We need a plate-handling robot arm that rides on a floor track. The buyers are fabrication shops with a cutting table and a press brake, where two people and a crane now spend half the shift moving plate. They order from our catalogue, and I expect about 100 a year. It has to pick mild-steel plates of up to 300 kg off stacks 0.3 to 1.2 m high, out to 2.6 m from the arm's upright turning axis, on both sides of the track and off both ends. So it must turn right round, and half a turn with a plate should take no more than 5 s. At the brake it tips the plate up to 30 degrees to follow the bend. It should put plates down within 1 mm, time after time.

Along the track I want 4.8 m of working travel at 1 m/s. The track has to fit a strip 9 m by 1.5 m on an ordinary workshop slab, with no pit, and the whole machine must stay under 7 t. Some customers will bolt on their own tools, so give it the ISO 9409-1-200-6-M16 flange and rate it for 500 kg there. If the power fails it must not drop the plate, and someone must be able to free the arm with the drives dead. Work to ISO 10218. It runs two shifts a day in mill scale and grinding dust. Supply is 400 V three-phase, and our controls people build the cabinet, which stands apart.

We machine, turn, weld, cut and bend sheet, and paint in-house. Outside we have regular suppliers for castings, forgings, extrusions, moulded and printed plastics, rubber, spinnings, gears, heat treatment, electronics and drives.

# The design

## What the plate asks of the arm

I allow 130 kg for the gripper. With a 300 kg plate that is 430 kg, inside the 500 kg rating. The worst static case is 500 kg at full stretch. Tipping a plate means that the tool cannot always hang level, so the wrist needs three axes of its own: six in all, plus the track.

The shoulder stands 355 mm forward of axis 1, the lower arm is 1,050 mm long, and the wrist centre lies 1,520 mm along and 280 mm above the elbow. The linkage may open only to 151°, so the arm never stretches quite straight. Shoulder to wrist is then 2,563 mm, and the reach is 2,563 + 355 = 2,918 mm.

## Choices that shape the machine

| Question | Taken | Alternative | Why it loses |
|---|---|---|---|
| Wrist | three axes | level-keeping rods, four axes | cannot tip a plate 30° |
| Elbow drive | on the shoulder line, through crank and rod | motor and reducer at the elbow | 132 kg × 9.81 × 1.05 m adds 1.4 kNm to axis 2, which uses up its rating |
| Shoulder load | 45 kN gas balancer | drive alone | 13.1 kNm against a 7 kNm rating |
| Axis 1 end stop | stop that trails 52 mm each way | fixed stop | a 48 mm finger and a 40 mm stop at 290 mm radius cost 17° of the turn |
| Grip | electro-permanent magnets | plain electromagnets | these drop the plate when power fails |

## Taking weight off shoulder and elbow

About 1.12 t hangs at the elbow with the full load: 1,120 × 9.81 × 1.05 = 11.5 kNm, and the lower arm adds some 1.6. With the arm level the balancer acts on a 167 mm lever and returns 7.5 kNm, which leaves 5.6 kNm.

Crank and elbow lever are both 625 mm, so axis 3 feels the forearm's moment one to one. The crank carries 660 kg of weights at about 0.95 m, which return 6.2 kNm. About 4.7 kNm remains with the flange down, and 6.3 with it pointing forward (estimates); 440 kg would leave 8.4 there, over the rating of 7.

Five slabs make the far stack 1 m long. Its 2.7 kNm on the seat asks 50 kN of each tie rod, which bears 200. Thread locker holds the rods in the near weight and the nuts on the rods, so that none turns loose as the stack settles. With the crank 5° above level the lowest corner is 1.25 m over the floor, so the controller lets the crank no lower where the slabs swing over a plate stack. Forearm, load and weights swing with about 3,000 kg·m² (an estimate), so axis 3 is held to 65° a second: ½ × 3,000 × 1.13² = 1.9 kJ, and its pads take 2.1. That is too close on a guess: the inertia and the drive's push are to be worked out before release, and the speed cut or the pads enlarged to suit.

The rod pulls hardest when the linkage is nearly folded, at 25°, and the weights add to the drive's peak: (17.5 + 6.2) / (0.625 × sin 25°) = 90 kN. Its weakest section, through a 12 mm hole, is about 3,040 mm², so it sees 30 MPa, about 75 at the hole's edge; ductile iron yields at some 250. Two dogs on the crank meet polyurethane pads 1.5° past each limit, so the linkage cannot fold flat.

## Each axis against its drive

Rated torque is the lower of motor torque × ratio × 0.85 and two fifths of the gearing's peak.

| Axis | Asked | Drive | Rated / peak |
|---|---|---|---|
| Track | 3.8 kN for 3.8 t at 1 m/s² | 14 Nm, 20:1, pinion radius 50 mm | 4.8 / 14.3 kN |
| 1 | about 11,300 kg·m² to turn | 65 Nm, 3.5 × 72:1 | 4.8 / 12 kNm |
| 2 | 5.6 kNm | 65 Nm, 249:1 | 7 / 17.5 kNm |
| 3 | 4.7 kNm, flange down; 6.3 kNm, flange forward | same | 7 / 17.5 kNm |
| 4 | 1.6 kNm, plate tipped 30° sideways | 14 Nm, 4.09 × 72:1 | 3.1 / 7.8 kNm |
| 5 | 3.2 kNm as an upper bound, plate on edge | 16 Nm, 1.5 × 185:1 | 3.7 / 9.3 kNm |
| 6 | 0.7 kNm, plate tipped and gripped 0.5 m off centre | 10 Nm, 221:1 | 1.6 / 4 kNm |

Axes 1 and 4 have hollow reducers, because the cables pass through them. All the main reducers are cycloidal and bring their own main bearings.

## A track without a pit

Four modules of 1,890 mm stand on twelve sleepers, each with levelling screws and floor anchors. Two rows of 200 × 300 × 14 mm hollow beams carry size 45 rails 890 mm apart. Strips overhang the rails against falling scale, but leave their inner 9 mm open. The rack lies open too, and a lubricator oils it. Oil holds grit, so both need covers or wipers. At full reach the tilting moment is about 28 kNm (an estimate): 28 / 0.89 = 31 kN more on one rail's four blocks, each rated at 106 kN.

A switch trips 250 mm before the buffers. The motor brake gives 16.8 Nm × 400 = 6.7 kN and needs about 280 mm from full speed, so the buffers take what is left. Even the full 1.9 kJ is well inside two buffers of 3.4 kJ.

## Pieces and processes

At 100 a year, sand patterns pay and dies do not.

| Pieces | Material | Process and what it asks |
|---|---|---|
| Base, turret, motor plates, lower arm, crank, rod, elbow housing, forearm, wrist housing | ductile iron | sand cast, machined; 1.5° draft, 3 mm stock on seats |
| Counterweights | cast steel | sand cast; simple slabs on three M20 tie rods |
| Belt case | aluminium A356 | sand cast; milled rim |
| Wrist hood | PA12 | printed in nylon powder |
| Highly loaded pins, stop bar | 42CrMo4 | turned or sawn from bar; running seats ground |
| Tool flange, rod caps, input cap, cable tubes | C45 | turned, drilled |
| Track pinion | 16MnCr5 | hobbed, case-hardened |
| Track, carriage, covers, most of the gripper | S235 | cut, bent, welded; rail seats milled after welding |
| Post foot, trailing stop | S355 | cut or sawn, welded |
| Guide posts and guide rail | aluminium 6061 and 6063 | sawn from tube and channel |
| Elbow rings | aluminium 6061 | turned from tube |
| Brake release board | FR4 | etched and populated outside |

Ductile iron suits the base because its cradle takes the blow of the axis 1 stop in tension. Motors, reducers, rails, balancer, magnets, bearings and chain are bought.

## Cables that survive a full turn

A drag chain glides in a trough between the beams. From the base the harness makes one loop under the axis 1 reducer and climbs through an 80 mm tube. It is free for 1.3 m, so half a turn twists it by about 140° a metre; torsion cables usually bear 180. The magnets' hose runs outside, with a retractor that stores 840 mm. With that hose on, axes 4 and 6 are held to half a turn each way.

## Assembly and service

The order is track, carriage, base, axis 1 reducer, turret. Arm and crank go in between the cheeks together, then their reducers from both sides. The balancer slides in empty from behind and is charged once pinned; it comes out the same way. Rod, elbow, weights, forearm, wrist, harness and gripper follow. Each arm axis has a gauge hole or pointer for its zero.

## Check against the brief

- **300 kg plates, 500 kg at the flange:** not yet met. Drives hold the load with the flange down. With 500 kg and the flange pointing forward, axis 3 holds about 6.3 kNm against 7 on estimated masses, so the holding torque is to be measured. The 28 kNm tilting moment is above what catalogues allow for an axis 1 reducer of this size; axis 1 needs a larger one whose maker confirms that moment, with wider seats in base and turret, and with the end stop and zero gauge moved outward to clear it.
- **Reach 2.6 m, stacks 0.3 to 1.2 m:** met in geometry, subject to the larger axis 1 reducer; 2.91 m at the low end and, with the crank 5° above level, 2.78 m at the high end. It serves both ends too, where the buffers reach at most 1.51 m from axis 1.
- **Full turn:** met, half a turn each way.
- **Half turn in 5 s:** to be tested. At axis 1's peak torque it takes 180 / 80 + 1.4 × 11,300 / 12,000 = 3.6 s; at the rated torque it would take about 5.5 s.
- **Tipping 30°:** to be tested. The wrist has the range: with the crank 5° above level it needs 115°, and axis 5 swings 122° each way. The plate slides with 1.5 kN. The magnets pull 12.5 kN each, 63 N on each cm² of their face, and at a friction of 0.2 they hold (25 − 2.5) × 0.2 = 4.5 kN, three times the slide, as lifting asks; with 7 kN each it would be 2.3 kN. A 300 kg plate on edge slides with 2.9 kN against 25 × 0.2 = 5 kN, which is too little, so the robot's controller bars tipping a plate beyond 30°. Such magnets may pick up two thin sheets, so their own controller sets the pull to the plate's thickness. Grip on thin plate is to be tested.
- **Within 1 mm:** to be tested. The axis 1 spur stage gives 0.12 / 140 / 72 × 2,918 = 0.03 mm. But its reducer may lose an arc minute, 0.85 mm, and the track pinion 0.2, together over 1 mm: the controller must approach each place from one side, and all axes' errors be summed before release.
- **4.8 m at 1 m/s:** met; 5.36 m between limits, with the motor at 3,820 of 5,000 rpm.
- **9 × 1.5 m strip:** met in size; 7.9 m over the buffers, 1.34 m over the sleepers. Anchor pull and floor pressure on an ordinary slab are still to be worked out.
- **Under 7 t:** estimated at 5.5 t, but the drawn sizes add up to nearer 6.2 t; to be weighed.
- **ISO flange, 400 V:** met; six M16 on a 200 mm circle round a 125 mm pilot, and all seven motors are for 400 V.
- **Power failure:** holding the plate is to be tested: magnets hold without power, and every motor has a brake, but a hard brake stop at speed may make a tipped plate slide; the magnets leave 3 kN against that. Freeing the arm is to be tested: six buttons on the base release its brakes, and a seventh below them the track's, without which the carriage would stay locked. They draw 24 V from the cabinet, which must keep that supply alive on a battery. Axes 2 and 3 can sink when freed, so the arm must be propped or slung first, and the manual must say so.
- **ISO 10218, two shifts, dust:** dust is not yet met, as rack and rails lack covers or wipers. The rest is to be tested. First come the risk assessment, the stop circuit's performance level and the life sums for reducers, bearings and rails.

Two more weak spots. A full-speed overrun of axis 1 carries ½ × 11,300 × 1.4² = 11.1 kJ, and its crush tube takes 7.8. Drive or brake may have failed, and the inertia is an estimate, so the tube needs a thicker wall to take a fifth more, 13.3 kJ. Cradle and finger must then bear 1.7 times the blow, with the finger no wider along the turn, or the full turn is lost. The lower arm's thick hub is hard to feed in the mould, so the first castings go to ultrasonic testing.

Not yet in the model that follows, and all needed before its release:

- axis 1 reducer with its seats and zero gauge
- axis 1 stop: crush tube, cradle and finger
- covers or wipers for rack and rails

design.py (build123d, millimetres) builds the pieces and their assembly, and ends with product, the parts list, where each made piece names the folder of its shop programs. Its other words: bodies: what moves as one, the first standing still; joins: how the copies of a body hold; joints: a tree, each at 0 in the pose drawn; stops: copies that meet at the end of a range; loops: pins that close a linkage; couples: gears, screws, belts and cables; followers: pushed along until they touch; cables: drawn only; order: each copy with the way it comes from, and how far; show: about six seconds of the product at work; stands: false if it is held, hung or bolted down; mounted: what a wall, door or bench holds; pushed: stays until it is moved on; carries: the load of its use; yearly: how many are made in a year; spec: the ratings, loads, sizes and flows of such a product; drives: what moves each axis; tools: tool points with their payload; unit: two parts of one bought reducer or screw. Part 1 of 6:

FILE: design.py
"""Six-axis plate-handling robot of the 500 kg class, with a parallel link and counterweights, on a floor track."""

import functools
import math
from bisect import bisect
from collections import defaultdict, namedtuple
from contextlib import contextmanager
from itertools import accumulate

from build123d import *


# The links are drawn from the side: X and Y in the plane of the arm, Z along the joint axes, toward the near side.

# ---------------------------------------------------------------- axes
DECK = 420  # underside of the base over the floor
SHOULDER_AT = (-355, 878)  # from axis 1 and the underside of the base
ARM_LENGTH = 1050  # lower arm and rod
CRANK_LENGTH = 625  # crank and elbow lever
FOREARM_RISE = 280  # elbow to the roll axis
FOREARM_LENGTH = 1520  # elbow to the wrist centre
LINK_Z = -160  # middle plane of crank, rod and lever
TURN, ARM_ANGLE, CRANK_ANGLE = 8, 126, 45
ARM_RANGE, CRANK_RANGE = (34, 188), (-10, 150)  # from level, behind; on squeezed pads the arm clears the axis 1 motor, and the weights the balancer's lugs
SPREAD, OVERRUN = (25, 151), 1.5  # the controller keeps the arm so far ahead of the crank; the stops stand a little further
TURRET_RANGE = (-90, 270)  # half a turn either way from along the track
ARM_ZERO, CRANK_ZERO = 35, -10  # where the gauge pins go in
PAYLOAD_KG, PLATE_KG = 500, 300  # on the flange, and the heaviest plate

# ---------------------------------------------------------------- shop sizes
STOCK, FETTLE = 3, 0.4  # on the machined faces of castings, and on a seat whose high spots are only ground off
DRAFT = 1.5
LEAD_IN = 0.8
Thread = namedtuple("Thread", "pitch core clear head sink key")  # coarse thread, tap drill, ISO 273 hole, ISO 4762 head, counterbore
M = {3: Thread(0.5, 2.5, 3.4, 5.5, 6.5, 2.5), 4: Thread(0.7, 3.3, 4.5, 7, 8, 3), 5: Thread(0.8, 4.2, 5.5, 8.5, 10, 4), 6: Thread(1, 5, 6.6, 10, 11, 5),
     8: Thread(1.25, 6.8, 9, 13, 15, 6), 10: Thread(1.5, 8.5, 11, 16, 18, 8), 12: Thread(1.75, 10.2, 13.5, 18, 20, 10),
     16: Thread(2, 14, 17.5, 24, 26, 14), 20: Thread(2.5, 17.5, 22, 30, 33, 17)}
Hub = namedtuple("Hub", "x y r")  # a round end that an outline wraps


def polar(r, angle, about=(0, 0)):
    return (about[0] + r * math.cos(math.radians(angle)), about[1] + r * math.sin(math.radians(angle)))


def ring(pcd, count, start=0, step=None, about=(0, 0)):
    return tuple(polar(pcd / 2, start + k * (step or 360 / count), about) for k in range(count))


def corners(dx, dy, about=(0, 0)):
    return [(about[0] + i * dx / 2, about[1] + j * dy / 2) for i, j in ((1, 1), (-1, 1), (-1, -1), (1, -1))]


def facing(origin, normal, x_dir=None):
    """A face of a piece: its normal points out of the metal."""
    return Plane(origin, x_dir or ((0, 1, 0) if normal[0] else (1, 0, 0)), normal)


# ---------------------------------------------------------------- bought drives
# Servo motors with holding brake and absolute encoder: square flanges of 180 and 130, DIN 6885 keys; stall and peak torque in Nm
Motor = namedtuple("Motor", "side pcd screw flange pilot body cap cap_length shaft shaft_length key plug torque peak rpm kg")
MAIN_MOTOR = Motor(180, 200, 12, 18, 114.3, 345, 86, 35, 42, 113, 12, 40, 65, 170, 3500, 48)
ROLL_MOTOR = Motor(130, 145, 8, 12, 110, 285, 76, 35, 28, 63, 8, 23, 14, 42, 5000, 17)
BEND_MOTOR = Motor(130, 145, 8, 12, 110, 355, 70, 35, 28, 63, 8, 23, 16, 48, 5000, 21)
HAND_MOTOR = Motor(130, 145, 8, 12, 110, 190, 70, 28, 28, 63, 8, 23, 10, 30, 6000, 11)
MOTOR_PILOT, MOTOR_COLLAR, KEY_RISE, PLUG_LENGTH = 4, 8, 3, 36

# Two-stage cycloidal reducers of the RV kind. Heights count from the seat of the case's flange toward the carrier's face.
Reducer = namedtuple("Reducer", "d flange spigot_d spigot collar_d collar carrier_d face bore case_holes case_screw carrier_holes carrier_screw ratio peak kg")
TURRET_REDUCER = Reducer(460, 37, 380, 35, 400, 87, 364, 97, 126, ring(430, 24, 7.5), 12, ring(332, 15, 54, 18), 16, 72, 12000, 118)
SHOULDER_REDUCER = Reducer(384, 34, 330, 55, 332, 48, 304, 62, 72, ring(356, 18, 10), 12,
                           tuple(p for k in range(6) for p in ring(272, 3, 60 * k - 13, 13)), 16, 249, 17500, 84)
ROLL_REDUCER = Reducer(416, 35, 330, 42, 350, 75, 320, 85, 126, ring(380, 16, 11.25), 12, ring(284, 14, 37, 22), 12, 72, 7800, 82)
BEND_REDUCER = Reducer(296, 70, 236, 8, 280, 85, 236, 95, 25.1, ring(266, 12, 15), 12, ring(196, 12, -58.5, 27), 12, 185, 9300, 42)
HAND_REDUCER = Reducer(230, 28, 186, 40, 190, 31, 176, 34, 0, ring(206, 12, 15), 8, ring(148, 12, 15), 10, 221, 4000, 17)
EFFICIENCY = 0.85  # of the gearing
PRESS, BALL_PRESS, PILOT_PLAY = 0.06, 0.02, 0.1  # the seats of roller bearings are P7, those of ball bearings K7; play of the large pilots
GAUGE_D, SHIM = 8, 1  # the reamed holes by which each axis is zeroed; shims DIN 988, chosen at assembly

# Spur stages to the two hollow reducers. They run at 14 m/s, and come with the reducers, case-hardened and ground
MODULE, GROUND_BACKLASH, BACKLASH = 2.5, 0.06, 0.2  # off each ground gear, and off the hobbed track pinion
TURRET_TEETH, ROLL_TEETH = (32, 112), (22, 90)
TURRET_SPAN, ROLL_SPAN = (MODULE * sum(z) / 2 for z in (TURRET_TEETH, ROLL_TEETH))
TURRET_MOTOR_ANGLE, ROLL_MOTOR_ANGLE = 60, -6
WHEEL_WIDTH, WHEEL_BORE, WHEEL_RECESS, WHEEL_HOLES = 28, 112, (160, 10), ring(136, 6, 30)
TURRET_LIFT, ROLL_LIFT = 16, 37  # the wheel over the carrier's face
PINION_WIDTH = 32
TUBE_D, TUBE_BORE, TUBE_LENGTH, TUBE_FLANGE, TUBE_HOLES = 90, 80, 245, (124, 8), ring(108, 4, 45)
TUBE_PLAY, TUBE_SEAL, TUBE_LAND = 0.06, (TUBE_D, 110, 12), 35  # the seal runs on the tube's hardened end, at the speed of the axis itself

# Torsion cables: 4 x 10 mm2 with brake pair, hybrid 4 x 2.5 mm2, the magnets' line and an encoder's
POWER_D, HYBRID_D, MAGNET_LINE_D, ENCODER_D = 20, 15, 12, 8
LINES = [(POWER_D, POWER_D), (POWER_D, MAGNET_LINE_D), (HYBRID_D,) * 3, (*(ENCODER_D,) * 3, 5)]  # the cables of each base connector
TUBE_LANES = {"turret": ((26.5, 0), (4, 0)), **{side: (polar(26.5, 55 * side), polar(31, 92 * side)) for side in (1, -1)}}  # power and encoder cable of each main motor
ARM_LINES, ARM_LANES, HARNESS_D = ((2, 2), (2, 1), (2, 0), (1, 1)), ring(57, 4, 123, 38), 38  # the lines that go on into the arm, and their bundle

# ---------------------------------------------------------------- track
MODULES, MODULE_LENGTH, MODULE_GAP, TRACK_START = 4, 1890, 2, -2490
TRACK_LENGTH = MODULES * MODULE_LENGTH
SLEEPER, SLEEPER_PITCH = (1340, 200, 20), 630
LEVEL_X, ANCHOR_X, FOOT_HOLE_Y = 630, 620, 62
GUSSET = (140, 170, 12)
BEAM, BEAM_X, BEAM_WALL, BEAM_CORNER = (200, 300), 420, 14, 21  # hollow section
BEAM_TOP, SEAT_DEPTH = SLEEPER[2] + BEAM[1], 2
SEAT_Z = BEAM_TOP - SEAT_DEPTH
RAIL, RAIL_X, RAIL_PITCH, RACK_PITCH = (45, 38), 445, 105, 210  # profile rail of size 45
BLOCK, BLOCK_TOP, BLOCK_HOLES, BLOCKS_Y = (120, 150), 60, corners(100, 80), (-400, -240, 240, 400)  # centred under axis 1
RACK, RACK_MODULE, RACK_X, RACK_HOLE_X, TRACK_TEETH = 39, 4, 335, 356, 25
VENT_X, VENTS_Y = 394, (-735, -105, 735)
FISHPLATE, FISHPLATE_Z, FISHPLATE_SEAT = (280, 60, 15), 267, 1  # across each joint of the beams, on seats milled with the rail's
FISHPLATE_SCREWS, FISHPLATE_DOWELS = (-120, -30, 30, 120), (-75, 75)
COVER, COVER_TOP, COVER_SHEET, COVER_SCREW_Z = (90, 200), DECK + 43, 3, 280
STRAP, STRAP_HOLES = (70, 76, 5), corners(44, 44)
TROUGH, TROUGH_X, TROUGH_LIP, TROUGH_SHEET, TROUGH_SCREWS_X = (310, 185), 150, 50, 3, (245, 285)
CHAIN, CHAIN_BEND, CHAIN_PITCH, CHAIN_END_Y, CHAIN_LAID_Y, CHAIN_LOOP_Y = (220, 50), 140, 67, 180, 1700, 2800  # its loop lasts until the far buffers are driven home
CHAIN_PLAY, TROUGH_WALL = 5, (74, 130)  # both runs glide between the trough's high side and a wall screwed into it
CHAIN_X = TROUGH_X + (TROUGH_SHEET - TROUGH[0] + CHAIN_PLAY + CHAIN[0]) / 2
CHAIN_ANCHORS_X = (CHAIN_X - 70, CHAIN_X + 70)
CHAIN_LUG, CHAIN_LUG_HOLE = (180, 45, 4), 25  # on each end link
CHAIN_SAG = 3000  # the radius on which the upper run comes down from the loop onto the lower run
BACK_LINKS, BACK_BEND = 8, 300  # the links next to the moving end also bend backward, to climb to the loop at the far buffers
TROUGH_FLOOR = SLEEPER[2] + TROUGH_SHEET
END_PLATE, TRACK_EARTH = (1060, 445, 25), (60, 200)
BUFFER_D, BUFFER_STROKE, BUFFER_REACH, BUFFER_FLANGE, BUFFER_HOLES, BUFFER_X = 64, 100, 130, (90, 16), corners(70, 70), 250
RUN_OUT, SWITCH, SWITCH_AT, SWITCH_HOLES = 250, (40, 40, 32), (-RACK_HOLE_X, 660), [(0, -12), (0, 12)]  # the brake's way from the limit to the buffers
FLAG, FLAG_HOLES = (386, 26, 20), [(0, 156), (0, 156 + RACK_PITCH)]  # from the end that trips the switch
CARRIAGE_WIDTH, CARRIAGE_Y, CARRIAGE_THICK = 1010, (-480, 960), 32
CARRIAGE_TOP = SEAT_Z + BLOCK_TOP + 30
CABLE_WINDOW, CABLE_WINDOW_AT = (270, 110), (CHAIN_X - 15, 565)
BRACKET_WIDTH, BRACKET_SHEET, BRACKET_FOOT, BRACKET_FLANGE = 200, 6, 200, 90
BRACKET_Y, BRACKET_CLEAR, BRACKET_HOLES = CHAIN_END_Y - 150, 8, corners(140, 40, (0, -55))  # its web; its foot passes just over the lower run
CHAIN_END_Z = TROUGH_FLOOR + CHAIN[1] + BRACKET_CLEAR + BRACKET_SHEET
CLEAT, CLEAT_Y, CLEAT_HOLES = (240, 24, 32), 478, [(-108, 0), (108, 0)]  # holds the chain's cables under the carriage, at its window
DRIVE_AT, GEARBOX, GEARBOX_PILOT, GEARBOX_HOLES, GEARBOX_RATIO = (RACK_X - RACK_MODULE * TRACK_TEETH / 2, 800), (180, 150), 130, ring(200, 4, 45), 20
DRIVE_PLATE, DRIVE_SLOTS, DRIVE_TRAVEL = (200, 300, 15), corners(140, 244), 3  # it slides to set the pinion's backlash
JACK, JACK_HOLES, JACK_AT = (24, 90, 20), [(0, -30), (0, 30)], (DRIVE_AT[0] - 120, DRIVE_AT[1])
LUBRICATOR_AT = (RACK_X, 600)
PAD, PAD_X = (250, 670, DECK - CARRIAGE_TOP), 251  # shims, clamped by the base's bolts

# ---------------------------------------------------------------- base
FOOT, FOOT_THICK, FOOT_CORNER, FOOT_RELIEF = (752, 660), 32, 40, 8
DOME = [(305, 26), (282, 115), (232, 213)]  # radius and height
DOME_WALL, BASE_TOP = 24, 213
GREASE_FLOOR, FLOOR_HOLE, DRAIN = (150, 166), 98, (268, 140, 171)  # under the axis 1 reducer; its drain: radius, angle and height
BASE_BOLTS, BOLT_SEAT = corners(490, 570)[:2] + corners(390, 570)[2:] + corners(660, 380), 22
BASE_DOWELS, EYES = [(-160, -290), (280, 235)], corners(636, 570)
BASE_EARTH = (-280, 235)
BOX_WIDTH, BOX_TOP, BOX_X, BOX_Y = 280, 165, -370, 372  # brake release box at the side
LID, LID_Z, LID_SHEET, LID_HOLES, LID_WINDOW = (250, 104), 104, 4, corners(232, 86), (210, 68)
# Rectangular modular connectors of size 10B: flange, housing, panel cut-out
SOCKETS_X, SOCKET_FLANGE, SOCKET, SOCKET_WINDOW, SOCKET_HOLES = (-78, -26, 26, 78), (43, 93, 4.5), (43, 73, 29), (35, 65), corners(32, 83)
PLUG_HOOD, PLUG_LOCKS = 60, [(0, -42), (0, 42)]
ZERO_LUG, ZERO_LUG_R, ZERO_LUG_TOP, ZERO_LUG_ANGLES = (70, 50), 246, 204, (180, 270)
RELIEF, RELIEF_LEGS, RELIEF_HOLES = (196, 62, 20), 46, corners(104, 36)  # grips the harness behind the sockets, and passes the lid's window
# The stop of axis 1 trails along a bar behind the base, so that the turret can make a whole turn. A tube on each side of it then meets
# the cradle's end; in an overrun it folds at 110 kN, takes 7.8 kJ, and the stop is renewed
STOP_BAR_AT, STOP_BAR_D, STOP_BAR_PLAY, STOP_TRAVEL, BAR_CAP = (292, 200), 45, 0.1, 52, (64, 12)
SLIDER, SLIDER_FOOT, SLIDER_BORE, CRUSH_TUBE = (70, 102, 40), 40, STOP_BAR_D + 1, (60, 3, 100)  # the stop, its part under the bar and its loose bore; tube: across, wall, long
CRADLE, CRADLE_Z, CRADLE_POCKET = (398, 124), (142, 210), (SLIDER[2] + 2 * (CRUSH_TUBE[2] + STOP_TRAVEL), 84)
CRADLE_FLOOR = STOP_BAR_AT[1] - SLIDER_FOOT - 0.3
BOARD, BOARD_HOLES, BOARD_GAP, BUTTONS = (180, 60, 1.6), [*corners(170, 50), (0, 25), (0, -25)], 8, [*((-62.5 + 25 * k, 14) for k in range(6)), (0, -8)]  # the last button frees the track
SUPPLY_PLUG, BRAKE_PLUGS = (-82, -8), [(x, -14) for x, _ in BUTTONS[:-1]]
BUTTON_HOLE, FOIL = 18, (160, 50, 0.15)

# ---------------------------------------------------------------- turret
TURRET_SEAT = BASE_TOP + TURRET_REDUCER.face
SKIRT, DRUM, DECK_TOP, DECK_WALL = (228, 265), (290, 296), 392, 26  # radius and lower edge
CHEEK_IN, CHEEK_OUT, CHEEK_SEAT, CHEEK_R, CHEEK_BORE = 258, 300, 325, 222, 388
# Polyurethane stop pads: the narrow ones of axis 2 take 1,550 J, the wide ones of axis 3 and the dogs 2,100 J
PAD_LENGTH, PAD_HEIGHT, PAD_GIVE, PAD_PLATE, PAD_HOLES = 80, 40, 18, 4, [(-24, 0), (24, 0)]
NARROW_PAD, WIDE_PAD = 45, 60
STOP_RIB, RIB_RAMP = (243, 280, -27, 23, 276), (-60, 70)  # on the lower arm: radii, angles and height; it rises toward its front end
STOP_ANGLE, STOP_R, STOP_Z = ARM_RANGE[1] + OVERRUN + STOP_RIB[3], 262, 290
BELLY_STOP, REAR_STOP = (194, 219), (-84, 880, -273)  # along the arm's belly and from the middle; the seat of the crank's pad


def on_horn(r, behind):
    """A place behind the face of the front pad."""
    return polar(behind, STOP_ANGLE + 90, polar(r, STOP_ANGLE, SHOULDER_AT))


HORN = [(*on_horn(190, PAD_HEIGHT), 3), (*on_horn(298, PAD_HEIGHT), 5), (*on_horn(200, 134), 30), (*on_horn(130, 140), 3)]
CHEEK_REAR = [(245, 375, 10), (240, 432, 20), (190, 455, 40)]
CHEEK_FRONT = [(-372, 626, 250), (-250, 556, 200), (-100, 375, 10)]
NEAR_CHEEK = [*CHEEK_REAR, Hub(*SHOULDER_AT, CHEEK_R - 4), (*on_horn(CHEEK_R, PAD_HEIGHT + 2), 5), (*on_horn(290, PAD_HEIGHT + 2), 10), *CHEEK_FRONT]
FAR_CHEEK = [*CHEEK_REAR, (-44, 798, 60), (-44, REAR_STOP[1] - 2, 10), (-128, REAR_STOP[1] - 2, 8), Hub(*SHOULDER_AT, CHEEK_R - 4), *CHEEK_FRONT]
CHEEK_COVER, CHEEK_COVER_HOLES = [(-200, 742, 12), (12, 696, 14), (-128, 884, 8)], [(-106, 826), (-140, 746), (-20, 716)]
CHEEK_RIB = [(-562, 684, 8), (-370, 636, 250), (-226, 548, 6), (-335, 645, 200), (-480, 700, 60)]
CHEEK_PAD, CHEEK_PAD_Z = [Hub(-9, 616, 13), Hub(49, 599, 13)], 311  # for a cable holder
# Each cheek is a box section below what arm and crank sweep; the near one leaves room for the axis 1 motor
BUTTRESS_IN, BUTTRESS_WALL, BUTTRESS_WINDOW = 196, 22, Hub(-160, 610, 32)
NEAR_BUTTRESS = [(-85, 385, 10), (-85, 688, 10), (-190, 688, 60), (-300, 660, 100), (-372, 639, 6), (-240, 562, 200), (-110, 385, 10)]
FAR_BUTTRESS = [(190, 385, 10), (180, 450, 40), (0, 688, 20), *NEAR_BUTTRESS[2:]]
NEAR_HOLLOW = [(-110, 425, 10), (-110, 662, 10), (-224, 656, 14), (-228, 570, 30)]
FAR_HOLLOW = [NEAR_HOLLOW[0], (165, 425, 10), (-13, 662, 10), *NEAR_HOLLOW[2:]]
CHEEK_WINDOW = [Hub(-10, 478, 42), Hub(45, 468, 34)]
SHOULDER_GAUGE = (262, -15)  # radius and angle of the gauge holes of axes 2 and 3, under the cheeks' covers
CHEEK_BAND = [(-262, 700, 12), (-130, 610, 60), (20, 590, 40), (140, 490, 10), (30, 655, 30), (-215, 722, 12)]
RIB_RELIEF = [(-120, 864, 6), (-40, 860, 6), (-40, 950, 6), (-126, 950, 6)]
CHEEK_HOLE = (-264, 640, 44)  # clear of the boss, so that the drill reaches it
SIDE_COVER = [(-112, 408, 30), (122, 404, 12), (122, 494, 20), (-20, 566, 120), (-175, 582, 25)]
SIDE_COVER_Z, SIDE_COVER_HOLES, GROMMET_AT, GROMMET_D = 304, [(-138, 558), (-45, 552), (106, 482), (106, 420), (-95, 424)], (-2, 476), 50
FORK_PADS, FORK_PAD, FORK_PAD_Z = [(-175, 366), (160, 364)], (118, 54), 296  # for the lifting brackets
SWELL_LEAN, SWELL_TOP = 105, 596
LUG, LUG_Z, LUG_PIN_D = Hub(428, 461, 76), (58, 100), 55
LUG_GAP, LUG_BOSS, EYE_PLAY = 106, 76, 0.4  # between the milled bosses on their inner faces
LUG_OUTLINE = [(262, 329, 8), (405, 329, 90), LUG, (325, 432, 50), (262, 420, 100), (170, 382, 8)]  # behind the cheek its heel runs out into the deck
LUG_HOLES = ring(76, 3, 90)
LUG_WEB, LUG_WEB_FILLET = (26, 309), 4  # under the deck, a web ties each lug to the skirt and the reducer's ring: its thickness and lower edge
TURRET_MOTOR_SEAT = 445
TURRET_PORTS = ring(220, 2, 45, 90)  # to fill and to vent the grease
PLATE_D, PLATE_SPIGOT, PLATE_RIM, PLATE_BOSS, PLATE_THICK = 436, 13, 31, 344, 46  # the shoulder's motor plates
PLATE_HOLES, PLATE_EYES, PLATE_PORT = ring(412, 30), ring(310, 2, 30), (0, 136)
PLATE_PILOT, PLATE_DUCT_ANGLE = 6, 36  # the rim that centres the carrier, and the way from the grease port to its bore
FINGER, FINGER_HALF = [(-316, 236, 6), (-262, 236, 6), (-272, 330, 6), (-296, 300, 20)], 24
FINGER_WEB = (90, 272)  # its width along the rim, and its lower edge
TURRET_POINTER_R, TURRET_POINTER_ANGLE, TURRET_POINTER_Y = 233, 195, (218, 280)  # its tip and its screws

# ---------------------------------------------------------------- lower arm
ARM_SEAT, ARM_PARTING, ARM_WALL, HUB_R, HUB_POCKET = 250, 175, 16, 205, 159
ARM_NEAR, ARM_FAR = 246, -72
ARM_BELLY = (195, -264)
BELLY_ANGLE = math.degrees(math.atan2(*ARM_BELLY[::-1]) - math.acos(HUB_R / math.hypot(*ARM_BELLY)))  # where the belly leaves the hub
ARM_OUTLINE = [Hub(0, 0, HUB_R), (*ARM_BELLY, 70), (572, -126, 900), (860, -66, 400), Hub(ARM_LENGTH, 12, 90), (620, 216, 900), (230, 238, 300)]
ARM_SIDE = [(-260, ARM_FAR, 5), (560, ARM_FAR, 400), (870, -214, 300), (1200, -214, 5), (1200, 210, 5), (560, ARM_NEAR, 300), (-260, ARM_NEAR, 5)]
# The balancer's rod swings in a slot across the hub, and the hub's far plate is cut back for its barrel
ARM_SLOT, ARM_SLOT_Z = [(-240, -300, 20), (400, -300, 20), (205, 0, 200), (150, 275, 20), (-240, 275, 20)], (-28, 54)
BARREL_WAY = [(-60, -300, 10), (430, -300, 10), (305, -120, 40), (-60, -232, 10)]
GREASE_DEPTH, VENT_DEPTH, ARM_VENT, CRANK_VENT = 80, 70, 130, 100  # behind each shoulder reducer's seat, and the vents' angles
# A journal on the arm runs in the crank's hub, close to the rod's plane: the rod's pull closes there, and both cheeks share the load
HUB_BEARING, HUB_BEARING_Z, JOURNAL_COLLAR, JOURNAL_BORE = (120, 180, 46), -155, 140, 70
ARM_EYE, ARM_WINDOW = Hub(729, -7, 46), [(528, -88, 30), (685, -8, 30), (528, 62, 30)]
HARNESS_WINDOW, HARNESS_FOOT = 60, 46  # a plug passes each window; the clamp's screw stands beside it
TAIL_R, TAIL_ANGLE, TAIL_Z, EYE_BOSS_Z = 188, 205, 112, -176  # the harness enters at the hub's tail and leaves by the far side of the eye
ARM_PADS = [(894, -8, 30, 82), (491, -10, 18, 80)]
DOG_R, DOG_ANGLES, DOG_Z = 242, (0, 45), -116  # the faces of the two pads that meet the crank's dogs
ELBOW_R, EAR, EAR_ROOT = 106, (140, 230), 880  # the fork: inner and outer face of each ear
# A dish in the front wall, between the ears, clears the roll flange and its pointer when the elbow is folded onto a squeezed pad
DISH_R, DISH_X, DISH_RUN_OUT = 230, (-298, -170), 40  # about and along the roll axis
BALANCER_AT, BALANCER_SEAT, BALANCER_PIN_D = polar(170, 62), 25, 48
BALANCER_HEAD, BALANCER_HEAD_Z, BALANCER_HOLES = (82, 8), ARM_FAR + STOCK, ring(64, 3, 62)
BALANCER_NECK, EYE_CAP, EYE_SCREWS = (40, 40), (33, 18, 22), [(-37, 0), (37, 0)]  # the pin's journal; the split eye's radius and the depth of its ears
BALANCER = (100, 620, 50)  # barrel, its length and the rod

# ---------------------------------------------------------------- crank, weights and rod
FORK_HALF, FORK_SEAT, FORK_SLOT = 78, 82, 46
CRANK_OUTLINE = [Hub(0, 0, HUB_R), (232, -62, 160), (420, -30, 500), Hub(CRANK_LENGTH, 0, 83), (755, 12, 40), (838, 8, 30), (880, -66, 20), (1048, -8, 20),
                 (1040, 150, 30), (850, 178, 70), (738, 118, 12), (712, 86, 20), (260, 88, 200)]
CRANK_SLOT = [(208, 260, 5), (208, 128, 10), (256, 113, 10), (277, 68, 12), (208, 38, 20), (208, -44, 20), (410, -6, 200), (520, -18, 40), (535, -150, 5), (800, -150, 5), (868, 10, 20), (1110, 78, 5), (1110, 260, 5)]
CRANK_HOLE, CRANK_PAD, EYE_LUG = (313, 30, 30), (512, 52, 70, 16), [(575, -55, 5), (645, -114, 8), (684, -90, 6), (680, -30, 5)]
CRANK_STOP, STOP_WEB = 50, [(180, 40, 5), (400, 60, 10), (286, 148, 10), (150, 124, 5)]  # the lug that meets the pad on the far cheek
WEIGHT_BOLTS = [(905, -22), (960, -4), (1015, 14)]
CRANK_CLAMP_HOLE = (842, 55)
CRANK_POCKETS, CRANK_POCKET_D = ring(298, 12, 15), 58
WEIGHT_PAD = (958, 52, 180, 220)
# The weights are deep enough to keep axis 3 within its rating with the full load under the flange or ahead of it
NEAR_WEIGHT, NEAR_WEIGHT_THICK, WEIGHT_CREASE = [(790, 94, 22), (910, -118, 22), (1070, -18, 22), (1064, 176, 22)], 320, (920, 20)
FAR_SLING = (880, 70)
FAR_WEIGHT, FAR_WEIGHT_THICK, FAR_SLABS = [(768, 24, 22), (876, -128, 60), (1110, -4, 30), (1104, 188, 30), (850, 156, 60), (776, 96, 22)], 200, 5
TIE_ROD, TIE_ROD_SCREWED = 1220, 30
ROD_EYE, ROD_HALF, ROD_WAIST, ROD_SHANK = 66, 42, 34, 28
ROD_HOLES = [(ARM_LENGTH / 2 + x, 0) for x in (-355, -300, -180, -125, 0, 125, 180, 300, 355)]
ROD_BEARING, ROD_PIN_D, ROD_PIN_LENGTH = (60, 95, 64), 60.02, 150  # a sealed pair of tapered rollers
CIRCLIP, CIRCLIP_GROOVE = (86, 3), (98.5, 3.15)  # DIN 472 for a bore of 95
ROD_CAP, ROD_CAP_SPIGOT, ROD_CAP_HOLES = (136, 10), 76, ring(118, 10, 18)

# ---------------------------------------------------------------- elbow
ELBOW_BEARING, ELBOW_BEARING_Z, ELBOW_HUB, ELBOW_CORE = (90, 140, 39), 81, 135, 124  # two tapered rollers 33018, back to back
ELBOW_RING, ELBOW_PIN_FLANGE, ELBOW_PIN_HOLES = (210, 20, 4), (150, 14), ring(132, 12, 15)  # ring: across, thick, its floor
ELBOW_PIN_D, ELBOW_SEAL = 110, (110, 140, 12)
ROLL_SEAT, ROLL_REAR, ROLL_DRUM = -215, -30, 180
ROLL_FACE = ROLL_SEAT + ROLL_REDUCER.face
ROLL_PORTS = ring(230, 2, 165, 70)
LEVER_OUTLINE = [Hub(0, 0, 98), (108, 5, 20), (180, 48, 90), (450, -42, 400), Hub(CRANK_LENGTH, 0, 80), (480, 116, 400), (250, 212, 150), (70, 150, 50),
                 (-40, 165, 8), (-122, 165, 8), (-160, 75, 25)]
LEVER_SIDE = [(-220, -125, 5), (120, -125, 150), (400, LINK_Z - FORK_HALF, 200), (760, LINK_Z - FORK_HALF, 5), (760, LINK_Z + FORK_HALF, 5),
              (480, LINK_Z + FORK_HALF, 100), (120, 50, 150), (-220, 50, 5)]
LEVER_SLOT = [(365, -160, 5), (780, -160, 5), (780, 150, 5), (595, 150, 5), (560, 62, 30), (365, 10, 30)]
LEVER_PAD, LEVER_BLOCK, LEVER_BLOCK_Z, LEVER_WALL = (462, 36, 58, 124), (465, 8, 32, 32), -44, 20
LEVER_WINDOW, LEVER_INLET = (150, -35), (300, 92, -222)  # cable ways in the top and the far side
RETRACTOR_PAD, RETRACTOR_Y = (-128, 84, 96), FOREARM_RISE + 222
RETRACTOR_FOOT, FOOT_HOLES, RETRACTOR_HOLES = (150, 170, 14), corners(56, 66), corners(110, 146)
RETRACTOR, RETRACTOR_X, RETRACTOR_RIBS = (490, 120, 96), -138, (-35, 30)
RETRACTOR_STORE, HOSE_ANCHOR = 840, (-250, 270)  # the hose lies in a U to a clamp on the foot, and gives this much as the U runs forward
POINTER_R, POINTER_X, POINTER_THICK, POINTER_HOLES, MARK_X = 212, -272, 6, [(0, 14), (0, -14)], -152

# ---------------------------------------------------------------- forearm: x from the elbow, Z from and to, Y from and to, fullness
FOREARM_ROWS = [(-246, -197, 197, -197, 197, 2), (-292, -192, 192, -192, 192, 2), (-335, -163, 163, -163, 163, 2), (-385, -142, 142, -142, 142, 2),
                (-445, -129, 129, -129, 129, 2), (-520, -123, 123, -123, 123, 2), (-750, -122, 122, -122, 122, 2), (-1040, -119, 119, -119, 119, 2),
                (-1130, -150, 116, -120, 121, 2.2), (-1240, -206, 110, -130, 110, 2.8), (-1360, -220, 96, -134, 84, 3)]
FOREARM_ROOM = [(-250, -152, 152, -152, 152, 2), (-295, -150, 150, -150, 150, 2), (-340, -136, 136, -136, 136, 2), (-390, -120, 120, -120, 120, 2),
                (-450, -110, 110, -110, 110, 2), (-520, -105, 105, -105, 105, 2), (-750, -104, 104, -104, 104, 2), (-1040, -101, 101, -101, 101, 2),
                (-1130, -125, 92, -100, 100, 2.2), (-1215, -165, 78, -96, 84, 2.6)]
ROOT_FLANGE = 36
FOREARM_PADS, FOREARM_PAD, FOREARM_PAD_Z = (-531, -980), (178, 126, 52), 125
FORK_IN, FORK_OUT, FORK_R, WRIST_ROOM, WRIST_SWING = -195, -238, 166, 178, 122
BELT_SPAN, BELT_ANGLE, BELT_WIDTH, BELT_Z, PULLEY_TEETH = 279.6, -6, 30, -249, (24, 36)  # HTD 800-8M-30
BEND_MOTOR_AT = polar(BELT_SPAN, BELT_ANGLE, (-FOREARM_LENGTH, 0))
BEND_MOTOR_Z, MOTOR_WELL, MOUNT, MOUNT_HOLES, MOUNT_TRAVEL = -205, 86, (216, 15), ring(196, 6, 30), 1
FORK_OUTLINE = [Hub(-FOREARM_LENGTH, 0, FORK_R), Hub(*BEND_MOTOR_AT, 136)]
CASE_DEPTH, CASE_WALL, CASE_SINK = 69, 6, 12
CASE_HOLES = [*ring(306, 4, 90, 60, (-FOREARM_LENGTH, 0)), *ring(246, 4, -90, 60, BEND_MOTOR_AT)]
INPUT_BEARING, BEND_PORTS = (25, 52, 15), ring(170, 2, 90)  # a sealed 6205, and the grease ports under the belt case
INPUT_CAP, INPUT_CAP_HOLES, INPUT_SEAL = (88, 8, 2), ring(70, 4, 45), (25, 42, 7)  # cap: across, thick, spigot
GUIDE, GUIDE_X, GUIDE_Y, POSTS_X, POST_SEAT, POST_D = (456, 36, 30), -860, 210, (-680, -956), 128, 16
HOSE_D, CLAMPS_X = 34, (-212, 212)
FOREARM_GAUGE = (-1109, -48, 102)  # a gauge bar from here to the wrist's boss zeroes axis 5

# ---------------------------------------------------------------- wrist: from the wrist centre, the flange down
WRIST_R, WRIST_TOP, WRIST_SEAT = 118, -113, -262
DISC_R, DISC_FACE = 144, -72
DISC_SEAT = FORK_IN + BEND_REDUCER.face
HOOD_HOLES, WRIST_PORTS = [polar(130, a) for a in (-10, 18, 162, 190)], [(-22, -152), (22, -152)]
WRIST_GAUGE, HAND_GAUGE = (0, -174), (0, -245)  # of axis 5 and of axis 6
HOOD, HOOD_TOP, HOOD_SEAM, HOOD_FRONT, HOOD_DISH, HOOD_WALL = 218, 114, 86, 108, (151, -40), 4
FLANGE, FLANGE_PILOT, FLANGE_HOLES, FLANGE_DOWEL = (250, 24), 125, ring(200, 6, 30), polar(100, 0)  # ISO 9409-1-200-6-M16
FLANGE_FACE = WRIST_SEAT - HAND_REDUCER.face - FLANGE[1]

# ---------------------------------------------------------------- gripper: from the flange's face
HOSE_ARM, HOSE_ARM_ANGLE = (250, 12), 205
POST, POST_PLATE, POST_FOOT, POST_FOOT_HOLES = (110, 103, 8), (240, 12), (150, 380, 15), corners(100, 270)
POST_RIB, END_HOLES = (18, 55, 10), [(-82, -55), (82, -55)]  # rib: wide below and on top, thick
GRIP_BEAM, GRIP_WALL, GRIP_END = (200, 862), 10, 4
GRIP_TOP = -HOSE_ARM[1] - POST_PLATE[1] - POST[1] - POST_FOOT[2]
GRIP_BOTTOM = GRIP_TOP - GRIP_BEAM[0]
MAGNET, MAGNETS_Y, MAGNET_HOLES, MAGNET_PLATE = (176, 112, 65), (-310, 310), corners(140, 76), (220, 150, 12)
PLUNGERS_X, PLUNGER_DROP, PLUNGER_STROKE, SLEEVE_HOLES = (-55, 55), 72, 20, [(0, -42), (0, 42)]
CONTROLLER, CONTROLLER_AT, CONTROLLER_HOLES = (44, 300, 170), (-250, -295), [(-135, 60), (135, 60)]
GRIP_EARTH = (220, 0)  # beside the controller
JUNCTION, JUNCTION_AT, JUNCTION_HOLES = (100, 90, 40), (0, -255), [(-38, 0), (38, 0)]


# ================================================================ shapes that many pieces use
def outline(points, inset=0):
    """A face through corners (x, y, radius) and round Hubs, counter-clockwise."""
    wrap = [(p.r if isinstance(p, Hub) else 0) - inset for p in points]
    normals = []
    for a, b, ra, rb in zip(points, points[1:] + points[:1], wrap, wrap[1:] + wrap[:1]):
        run = Vector(b[0] - a[0], b[1] - a[1])
        normals.append(math.degrees(math.atan2(run.Y, run.X) - math.acos((ra - rb) / run.length)))
    arcs = []
    for p, r, before, after in zip(points, wrap, normals[-1:] + normals[:-1], normals):
        turn, centre = (after - before) % 360, p[:2]
        if not isinstance(p, Hub):
            turn -= 360 * (turn > 180)
            r = max(p[2] - inset, 3) if turn > 0 else -max(p[2] + inset, 3)
            centre = polar(-(inset + r) / math.cos(math.radians(turn / 2)), before + turn / 2, centre)
        arcs.append([polar(r, before + turn * k / 2, centre) for k in range(3)])
    edges = []
    for arc, following in zip(arcs, arcs[1:] + arcs[:1]):
        edges += [Edge.make_three_point_arc(*arc), Edge.make_line(arc[2], following[0])]
    return Face(Wire(edges))


def oblong(x, y, length, width, r):
    return [(*p, r) for p in corners(length, width, (x, y))]


def prism(face, z0, z1):
    return Solid.extrude(Pos(0, 0, z0) * face, (0, 0, z1 - z0))


def disc(x, y, r):
    return Pos(x, y) * Face(Wire.make_circle(r))


def block(x, y, z):
    return Solid.make_box(x[1] - x[0], y[1] - y[0], z[1] - z[0], Plane((x[0], y[0], z[0])))


def round_body(profile, at=Plane.XY):
    """A solid of revolution about the plane's normal, from (radius, height) points; a third number rounds that corner."""
    section = Face(Wire.make_polygon([(p[0], 0, p[1]) for p in profile]))
    for p in profile:
        if len(p) > 2:
            section = section.fillet_2d(p[2], [section.vertices().sort_by_distance((p[0], 0, p[1]))[0]])
    return at * Solid.revolve(section, 360, Axis.Z)


def barrel(r, z0, z1, at=Plane.XY, bore=0):
    return round_body([(bore, z0), (r, z0), (r, z1), (bore, z1)], at)


def boss(x, y, r, z0, z1, edge=4):
    """A round cast boss that rises from z0 to its face at z1, where its radius is r."""
    foot = r + abs(z1 - z0) * math.tan(math.radians(DRAFT))
    return round_body([(0, z0), (foot, z0), (r, z1, edge), (0, z1)], Plane((x, y, 0)))


def drafted(points, parting, low, high, edge=0, side=None, inset=0):
    """A cast slab with draft both ways from its parting and rounded edges; `side` is its outline seen along Y."""
    with BuildPart() as slab:
        if high > parting:
            extrude(Pos(0, 0, parting) * outline(points, inset), amount=high - parting, taper=DRAFT)
        if low < parting:
            add(extrude(outline(points, inset), amount=parting - low, taper=DRAFT, mode=Mode.PRIVATE).mirror(Plane.XY.offset(parting / 2)))
        if side:
            extrude(Plane.XZ * outline(side, inset), amount=1000, both=True, mode=Mode.INTERSECT)
        if edge:
            flats = [e for f in slab.faces() if abs(f.normal_at().Z) > 0.7 and abs(f.center().Z - parting) > 1 for e in f.edges()]
            fillet([e for e in flats if sum(e.is_same(other) for other in flats) == 1], edge)
    return slab.part.solid()


def section(x, z0, z1, y0, y1, n):
    """The forearm's outline across X, widest at its parting y = 0; n: 2 an ellipse, 3 full."""
    z, half, edges = (z0 + z1) / 2, (z1 - z0) / 2, []
    for high in (y1, y0):
        lean = math.tan(math.radians(DRAFT)) * abs(high)
        turns = [k * math.pi / 400 for k in range(401)]
        rise = [abs(math.sin(t)) ** (2 / n) if 0 < k < 400 else 0 for k, t in enumerate(turns)]
        fine = [Vector(x, high * r, z + (half - lean * r) * math.copysign(abs(math.cos(t)) ** (2 / n), math.cos(t))) for t, r in zip(turns, rise)]
        run = [0, *accumulate((b - a).length for a, b in zip(fine, fine[1:]))]
        spots = [(bisect(run, s := run[-1] * k / 12) - 1, s) for k in range(1, 12)]
        points = [fine[0], *(fine[i] + (fine[i + 1] - fine[i]) * ((s - run[i]) / (run[i + 1] - run[i])) for i, s in spots), fine[-1]]
        ways = [Vector(0, way * high, -lean).normalized() * (run[-1] / 12) for way in (1, -1)]
        edges.append(Edge.make_spline(points, ways, parameters=list(range(13)), scale=False))
    return Wire(edges)


def lofted(rows, count=30):
    """A smooth solid through rows, by sections at even steps on curves that never overshoot them."""
    steps = [math.hypot(b[0] - a[0], max(abs(v - u) for u, v in zip(a[1:5], b[1:5]))) for a, b in zip(rows, rows[1:])]
    rates = [[(v - u) / h for u, v in zip(a, b)] for a, b, h in zip(rows, rows[1:], steps)]
    slopes = [rates[0], *([2 * p * q / (p + q) if p * q > 0 else 0 for p, q in zip(a, b)] for a, b in zip(rates, rates[1:])), rates[-1]]
    sections = []
    for i in range(count):
        s, k = i * sum(steps) / (count - 1), 0
        while k < len(steps) - 1 and s > steps[k]:
            s, k = s - steps[k], k + 1
        t, h = s / steps[k], steps[k]
        sections.append(section(*((1 + 2 * t) * (1 - t) ** 2 * a + t * (1 - t) ** 2 * h * p + t * t * (3 - 2 * t) * b + t * t * (t - 1) * h * q
                                  for a, b, p, q in zip(rows[k], rows[k + 1], slopes[k], slopes[k + 1]))))
    return Solid.make_loft(sections)


def gear(module, teeth, backlash):
    """An involute spur gear of 20 degrees, with a tooth on +X."""
    pitch = module * teeth / 2
    base, tip, root = pitch * math.cos(math.radians(20)), pitch + module, pitch - 1.25 * module
    involute = lambda r: math.degrees(math.tan(a := math.acos(min(base / r, 1))) - a)
    half = lambda r: math.degrees((math.pi * module / 2 - backlash) / 2 / pitch) + involute(pitch) - involute(r)
    start = max(base, root + 0.3 * module)
    foot = [(r, half(start) + math.degrees(aside * module / r)) for r, aside in ((start, 0), (root + 0.12 * module, 0.12), (root, 0.33))]  # the hob's fillet
    edges = []
    for k in range(teeth):
        angle = 360 * k / teeth
        rising, falling = ([polar(r, angle + way * half(r)) for r in (start, (2 * start + tip) / 3, tip)] for way in (-1, 1))
        edges += [Edge.make_three_point_arc(*rising), Edge.make_line(rising[2], falling[2]), Edge.make_three_point_arc(*falling[::-1])]
        down, up = [polar(r, angle + a) for r, a in foot], [polar(r, angle + 360 / teeth - a) for r, a in foot[::-1]]
        edges += [Edge.make_three_point_arc(*down), Edge.make_line(down[2], up[0]), Edge.make_three_point_arc(*up)]
    return Face(Wire(edges))


# ================================================================ machined features: each cuts the open piece, and is noted for its programs
Cut = namedtuple("Cut", "kind name plane spots size")
CUTS, PENDING = [], []


@contextmanager
def machined(blank):
    """Starts the open piece from its blank; the features that follow are taken out of it together."""
    add(blank)
    PENDING.append([])
    yield
    add(PENDING.pop(), mode=Mode.SUBTRACT)


def cut(kind, name, plane, spots, tool, **size):
    CUTS.append(Cut(kind, name, plane, list(spots), size))
    tools = [plane * Pos(*spot) * tool for spot in spots]
    if PENDING:
        PENDING[-1] += tools
    else:
        add(tools, mode=Mode.SUBTRACT)


def drill_point(d):
    return d / 2 / math.tan(math.radians(59))


def faced(name, plane, d, inner=0, spots=((0, 0),), rise=STOCK, spigot=False):
    """A round seat; with `spigot` its inner edge is a pilot of that diameter, `rise` high."""
    r = inner / 2
    edge = [(r - LEAD_IN, rise + 0.5), (r - LEAD_IN, rise), (r, rise - LEAD_IN)] if spigot else [(r, rise + 0.5)]
    cut("face", name, plane, spots, round_body([(r, 0), (d / 2, 0), (d / 2, rise + 0.5), *edge]), d=d, inner=inner, rise=rise, spigot=spigot)


def padded(name, plane, length, width, spots=((0, 0),), rise=STOCK, corner=10):
    """A flat rectangular seat, with the cutter's round corners."""
    cut("pad", name, plane, spots, prism(outline(oblong(0, 0, length, width, corner)), 0, rise + 0.5), length=length, width=width, rise=rise, corner=corner)


def bored(name, plane, d, depth, rough, spots=((0, 0),), lead=LEAD_IN):
    """An H7 seat, opened from a rough hole."""
    mouth = [(d / 2, -lead), (d / 2 + lead, 0)] if lead else [(d / 2, 0)]
    cut("bore", name, plane, spots, round_body([(0, -depth), (d / 2, -depth), *mouth, (0, 0)]), d=d, depth=depth, rough=rough, lead=lead)


def sunk(name, plane, spots, d, depth, rise=STOCK):
    """Counterbores and spot faces."""
    cut("sink", name, plane, spots, barrel(d / 2, -depth, rise), d=d, depth=depth, rise=rise)


def grooved(name, plane, spots, bore, d, width):
    """A circlip's groove in a bore, rising from the plane."""
    cut("groove", name, plane, spots, barrel(d / 2, 0, width), bore=bore, d=d, width=width)


def drilled(name, plane, spots, d, depth, countersink=0, reamed=False, rise=0):
    mouth = [(d / 2, (d - countersink) / 2), (countersink / 2, 0)] if countersink else [(d / 2, rise)]
    cut("hole", name, plane, spots, round_body([(0, -depth - drill_point(d)), (d / 2, -depth), *mouth, (0, rise)]), d=d, depth=depth, countersink=countersink, reamed=reamed, rise=rise)

def tapped(name, plane, spots, m, depth, through=False, rise=0):
    core, hole = M[m].core, depth + (0.5 if through else math.ceil(3 * M[m].pitch))
    profile = [(0, -hole - drill_point(core)), (core / 2, -hole), (core / 2, -depth), (m / 2, -depth), (m / 2, rise), (0, rise)]
    cut("tap", name, plane, spots, round_body(profile), m=m, depth=depth, hole=hole, through=through, rise=rise)


def turned(profile):
    """A turned body about Z from (diameter, z) points, up the outside and down the bore; a third number chamfers that corner."""
    points = []
    for before, p, after in zip(profile[-1:] + profile[:-1], profile, profile[1:] + profile[:1]):
        here = Vector(p[0] / 2, p[1])
        points += [here + (Vector(q[0] / 2, q[1]) - here).normalized() * p[2] for q in (before, after)] if len(p) > 2 else [here]
    points = [(round(p.X, 4), round(p.Y, 4)) for p in points]
    CUTS.append(Cut("turn", "body", Plane.XY, points, {}))
    add(round_body(points))


def necked(d, outside, z0, z1):
    """A journal between two shoulders of a turned body."""
    cut("neck", "journal", Plane.XY, [(0, 0)], barrel(outside / 2 + 1, z0, z1, bore=d / 2), d=d, outside=outside, z0=z0, z1=z1)


def plate(sketch, thickness):
    """A blank cut from sheet or plate."""
    CUTS.append(Cut("blank", "outline", Plane.XY, [], {"face": sketch.face(), "thickness": thickness}))
    extrude(sketch, amount=thickness)


def bent(points, sheet, width):
    """A bent strip, wide along Z, with its middle line through points; the inner radius is 1.5 x the sheet."""
    CUTS.append(Cut("strip", "outline", Plane.XY, points, {"sheet": sheet, "width": width, "radius": 1.5 * sheet}))
    with BuildSketch() as strip:
        with BuildLine():
            FilletPolyline(*points, radius=2 * sheet)
        trace(line_width=sheet)
    extrude(strip.sketch, amount=width / 2, both=True, dir=(0, 0, 1))


def pierced(plane, spots, d):
    """Holes that are cut in a strip while it is flat."""
    cut("pierce", "holes", plane, spots, barrel(d / 2, -8, 8), d=d)


def holes(spots, d, z0, z1):
    """Plain holes along Z, in cut plate and in bought parts."""
    add([barrel(d / 2, z0, z1, Plane((*spot, 0))) for spot in spots], mode=Mode.SUBTRACT)


def threads(spots, m, z0, z1, male=False, plane=Plane.XY, pitch=None):
    return [{"male": male, "d": m, "pitch": pitch or M[m].pitch, "from": list(plane.from_local_coords((*s, z0))), "to": list(plane.from_local_coords((*s, z1)))} for s in spots]


def gauge_hole(plane, spot=(0, 0), depth=14, rise=0):
    drilled("gauge hole", plane, [spot], GAUGE_D, depth, reamed=True, rise=rise)


def grease_vent(face, depth=HUB_R - HUB_POCKET + 5):
    drilled("vent", face, [(0, 0)], M[10].core, depth, rise=1)
    tapped("vent plug", face, [(0, 0)], 10, 16, rise=1)


def radial(r, angle, z):
    """A face that looks away from the Z axis; its X runs counter-clockwise."""
    return facing((*polar(r, angle), z), (*polar(1, angle), 0), (*polar(1, angle + 90), 0))


def stop_seat(r, angle, way, z, about=(0, 0)):
    """Under a stop pad whose face lies on the ray at `angle`, and looks counter-clockwise (way 1) or clockwise."""
    return facing((*polar(r, angle, about), z), (*polar(way, angle + 90), 0), (0, 0, 1)).offset(-PAD_HEIGHT)


def pedestal(face, length, depth, z0, z1):
    """A cast block behind a face that stands along Z."""
    return Pos(face.origin.X, face.origin.Y) * Rot(0, 0, math.degrees(math.atan2(face.z_dir.Y, face.z_dir.X))) * prism(outline(oblong(-depth / 2, 0, depth, length, 3)), z0, z1)


def harness_boss(face, z0, z1):
    """Round a window of the harness and the screw of its clamp."""
    return face * drafted([Hub(-HARNESS_FOOT, 0, 19), Hub(0, 0, HARNESS_WINDOW / 2 + 11)], z0, z0, z1)


def motor_holes(motor):
    return ring(motor.pcd, 4, 45)


def motor_seat(plane, motor, depth, rough):
    padded("motor seat", plane, motor.side + 16, motor.side + 16)
    bored("motor pilot", plane, motor.pilot, depth, rough)
    tapped("motor screws", plane, motor_holes(motor), motor.screw, 2 * motor.screw)


def reducer_seat(plane, reducer, d, rough):
    faced("reducer seat", plane, d, rough - 12)
    bored("reducer pilot", plane, reducer.spigot_d, reducer.spigot + 3, rough)
    tapped("reducer screws", plane, reducer.case_holes, reducer.case_screw, 2 * reducer.case_screw + 2)


# ================================================================ base
LID_FACES = [facing((BOX_X, 0, LID_Z), (-1, 0, 0), (0, -1, 0)), facing((0, BOX_Y, LID_Z), (0, 1, 0), (-1, 0, 0))]
CRADLE_ENDS = [facing((side * CRADLE[0] / 2, *STOP_BAR_AT), (side, 0, 0), (0, side, 0)) for side in (1, -1)]


@functools.cache
def base_skin():
    with BuildPart() as base:
        add(drafted(oblong(0, 0, *FOOT, FOOT_CORNER), FOOT_RELIEF, FOOT_RELIEF, FOOT_THICK, 5))
        for side in (-1, 1):
            add(drafted(oblong(side * PAD_X, 0, PAD[0] - 4, FOOT[1] - 4, FOOT_CORNER - 2), FOOT_RELIEF, -STOCK, FOOT_RELIEF))
        add(round_body([(0, DOME[0][1]), DOME[0], (*DOME[1], 300), (DOME[2][0], BASE_TOP + STOCK), (0, BASE_TOP + STOCK)]))
        # The two boxes, each with a raised face for its lid
        add(drafted(oblong(BOX_X / 2 - 60, 0, -BOX_X - 128, BOX_WIDTH, 14), 20, 20, BOX_TOP, 8))
        add(drafted(oblong(0, BOX_Y / 2 + 50, BOX_WIDTH, BOX_Y - 108, 14), FOOT_RELIEF, FOOT_RELIEF, BOX_TOP, 8))
        for face in LID_FACES:
            add(face * prism(outline(oblong(0, 0, LID[0] + 4, LID[1] + 4, 10)), -14, STOCK))
        # Lugs for the gauge under the turret's pointer and for the drain
        add([Rot(0, 0, angle) * drafted(oblong(ZERO_LUG_R, 0, *ZERO_LUG, 8), 110, 110, ZERO_LUG_TOP, 4) for angle in ZERO_LUG_ANGLES])
        add(Rot(0, 0, DRAIN[1]) * drafted(oblong(DRAIN[0] - 22, 0, 48, 40, 8), 120, 120, DRAIN[2] + 21, 4))
        # The cradle of the axis 1 stop
        add(drafted(oblong(0, STOP_BAR_AT[0], CRADLE[0] - 4, CRADLE[1], 16), CRADLE_Z[0], *CRADLE_Z, 4))
        r, foot = BAR_CAP[0] / 2 + 4, CRADLE_Z[0] + 2 - STOP_BAR_AT[1]
        add([end * prism(outline([Hub(0, 0, r), (-r - 1, foot, 3), (r + 1, foot, 3)]), -34, STOCK) for end in CRADLE_ENDS])
        add(drafted(oblong(0, STOP_BAR_AT[0], CRADLE_POCKET[0] - 4, CRADLE_POCKET[1] + 5, 12), 240, CRADLE_FLOOR + STOCK, 240), mode=Mode.SUBTRACT)
    return base.part


@functools.cache
def base_room():
    with BuildPart() as room:
        inner, hole, (under, floor) = TURRET_REDUCER.spigot_d / 2 - STOCK, FLOOR_HOLE / 2, GREASE_FLOOR
        add(round_body([(0, -30), (DOME[0][0] - DOME_WALL, -30), (DOME[0][0] - DOME_WALL, DOME[0][1]), (DOME[1][0] - DOME_WALL, DOME[1][1] - 6, 280), (228, 172, 8),
                        (207, 172, 5), (203, under, 8), (76, under), (70, under - 4), (hole, under - 4), (hole, floor + STOCK), (64, floor + STOCK), (68, floor - 1), (inner, floor - 1),
                        (inner, BASE_TOP + 40), (0, BASE_TOP + 40)]))
        add(Rot(0, 0, DRAIN[1]) * block((inner + 10, DRAIN[0]), (-14, 14), (under + 6, DRAIN[2] + 9)), mode=Mode.SUBTRACT)  # a rib, in which the drain is drilled
        for face in LID_FACES:
            add(face * prism(outline(oblong(0, 0, *LID_WINDOW, 8)), -20, 10))
            add(face * prism(outline(oblong(0, -22, BOX_WIDTH - 44, 120, 10)), -190, -20))
    return room.part


@functools.cache
def base_casting():
    return base_skin() - base_room()


def make_base():
    top, foot, under = Plane.XY.offset(BASE_TOP), Plane.XY.offset(FOOT_THICK), facing((0, 0, 0), (0, 0, -1))
    floor, way = Plane.XY.offset(GREASE_FLOOR[1]), Plane((0, STOP_BAR_AT[0], CRADLE_FLOOR))
    with BuildPart() as base, machined(base_casting()):
        for name, x in (("left foot", -PAD_X), ("right foot", PAD_X)):
            padded(name, under, PAD[0] + 10, FOOT[1] + 10, [(x, 0)])
        reducer_seat(top, TURRET_REDUCER, 2 * DOME[2][0] + 10, TURRET_REDUCER.spigot_d - 2 * STOCK)
        drilled("hold-down bolts", foot, BASE_BOLTS, M[20].clear, FOOT_THICK + STOCK + 1)
        sunk("bolt seats", foot, BASE_BOLTS, M[20].sink, FOOT_THICK - BOLT_SEAT)
        drilled("dowels", foot, BASE_DOWELS, 16.2, FOOT_THICK + STOCK + 1, reamed=True)
        sunk("eye seats", foot, EYES, 44, 2)
        tapped("lifting eyes", foot.offset(-2), EYES, 20, FOOT_THICK - 2, through=True)
        sunk("earth seat", foot, [BASE_EARTH], 30, 2)
        tapped("earth screw", foot.offset(-2), [BASE_EARTH], 8, 17)
        faced("seal's face", floor, 140, FLOOR_HOLE - 12)
        bored("seal's seat", floor, TUBE_SEAL[1], TUBE_SEAL[2], FLOOR_HOLE)
        grease_vent(radial(*DRAIN), DRAIN[0] - TURRET_REDUCER.spigot_d / 2 + 5)
        padded("stop's way", way, SLIDER[2] + 2 * STOP_TRAVEL + 24, CRADLE_POCKET[1] - 4)
        padded("stop's ends", way, 24, CRADLE_POCKET[1], [(side * (CRADLE_POCKET[0] / 2 - 12), 0) for side in (1, -1)], rise=78)
        for end in CRADLE_ENDS:
            padded("cap seat", end, 80, 100, [(0, -10)])
            drilled("stop bar", end, [(0, 0)], STOP_BAR_D, (CRADLE[0] - CRADLE_POCKET[0]) / 2 + 1, countersink=STOP_BAR_D + 2 * LEAD_IN)
        for angle in ZERO_LUG_ANGLES:
            gauge_hole(Plane.XY.offset(ZERO_LUG_TOP), polar(ZERO_LUG_R, angle))
        for face in LID_FACES:
            padded("lid face", face, LID[0] + 16, LID[1] + 16)
            tapped("lid screws", face, LID_HOLES, 5, 11)
    return base.part


# ================================================================ turret: X and Y as seen from the side, from axis 1 and the underside of the base
UP = facing((0, 0, 0), (0, 1, 0))  # about axis 1
TURRET_MOTOR_AT = polar(TURRET_SPAN, -TURRET_MOTOR_ANGLE)
TURRET_CARRIER = UP.rotated((0, -TURRET_MOTOR_ANGLE, 0))
TURRET_MOTOR_FACE = facing(UP.from_local_coords((*TURRET_MOTOR_AT, TURRET_MOTOR_SEAT)), (0, 1, 0))
FRONT_STOP, BACK_STOP = stop_seat(STOP_R, STOP_ANGLE, -1, STOP_Z, SHOULDER_AT), facing(REAR_STOP, (0, 1, 0))
ARM_STOP = Plane(Pos(*SHOULDER_AT) * Rot(0, 0, ARM_RANGE[0] - OVERRUN + BELLY_ANGLE) * facing((HUB_R + PAD_HEIGHT - 0.5, *BELLY_STOP), (-1, 0, 0)).location)
TURRET_POINTER_FACE = Plane(UP.location * radial(TURRET_POINTER_R, TURRET_POINTER_ANGLE, TURRET_POINTER_Y[1]).location * Rot(0, 0, -90))


def cheek_face(side, z, at=SHOULDER_AT):
    return facing((*at, side * z), (0, 0, side))


def on_cheek(side, spots):
    """Side-view points on a cheek's face, which is seen from behind on the far side."""
    return [(x, side * y) for x, y, *_ in spots]


@functools.cache
def turret_cheek(side):
    with BuildPart() as cheek:
        add(drafted(NEAR_CHEEK if side > 0 else FAR_CHEEK, CHEEK_IN, CHEEK_IN, CHEEK_OUT, 8))
        add(boss(*SHOULDER_AT, CHEEK_R - 1, CHEEK_IN, CHEEK_SEAT + STOCK))
        add(drafted(CHEEK_BAND, CHEEK_OUT - 5, CHEEK_OUT - 5, CHEEK_OUT + 7, 5))
        add(drafted(SIDE_COVER, CHEEK_OUT - 5, CHEEK_OUT - 5, SIDE_COVER_Z + STOCK, inset=-2))
        add(drafted(CHEEK_PAD, CHEEK_OUT - 5, CHEEK_OUT - 5, CHEEK_PAD_Z, 2))
        add(drafted(NEAR_BUTTRESS if side > 0 else FAR_BUTTRESS, CHEEK_IN + 5, BUTTRESS_IN, CHEEK_IN + 5, 4))
        if side > 0:
            add(drafted(CHEEK_RIB, CHEEK_OUT - 5, CHEEK_OUT - 5, CHEEK_OUT + 5, 3))
            add(prism(outline(RIB_RELIEF), CHEEK_IN - 1, STOP_RIB[4] + 4), mode=Mode.SUBTRACT)
        add(prism(outline(CHEEK_WINDOW), BUTTRESS_IN - 1, CHEEK_SEAT), mode=Mode.SUBTRACT)
        add(round_body([(0, CHEEK_IN - 1), (CHEEK_BORE / 2 + 2, CHEEK_IN - 1), (CHEEK_BORE / 2 + 2, CHEEK_OUT), (CHEEK_BORE / 2 - STOCK, CHEEK_OUT + 5),
                        (CHEEK_BORE / 2 - STOCK, CHEEK_SEAT + 10), (0, CHEEK_SEAT + 10)], Plane((*SHOULDER_AT, 0))), mode=Mode.SUBTRACT)
    return cheek.part if side > 0 else cheek.part.mirror(Plane.XY)
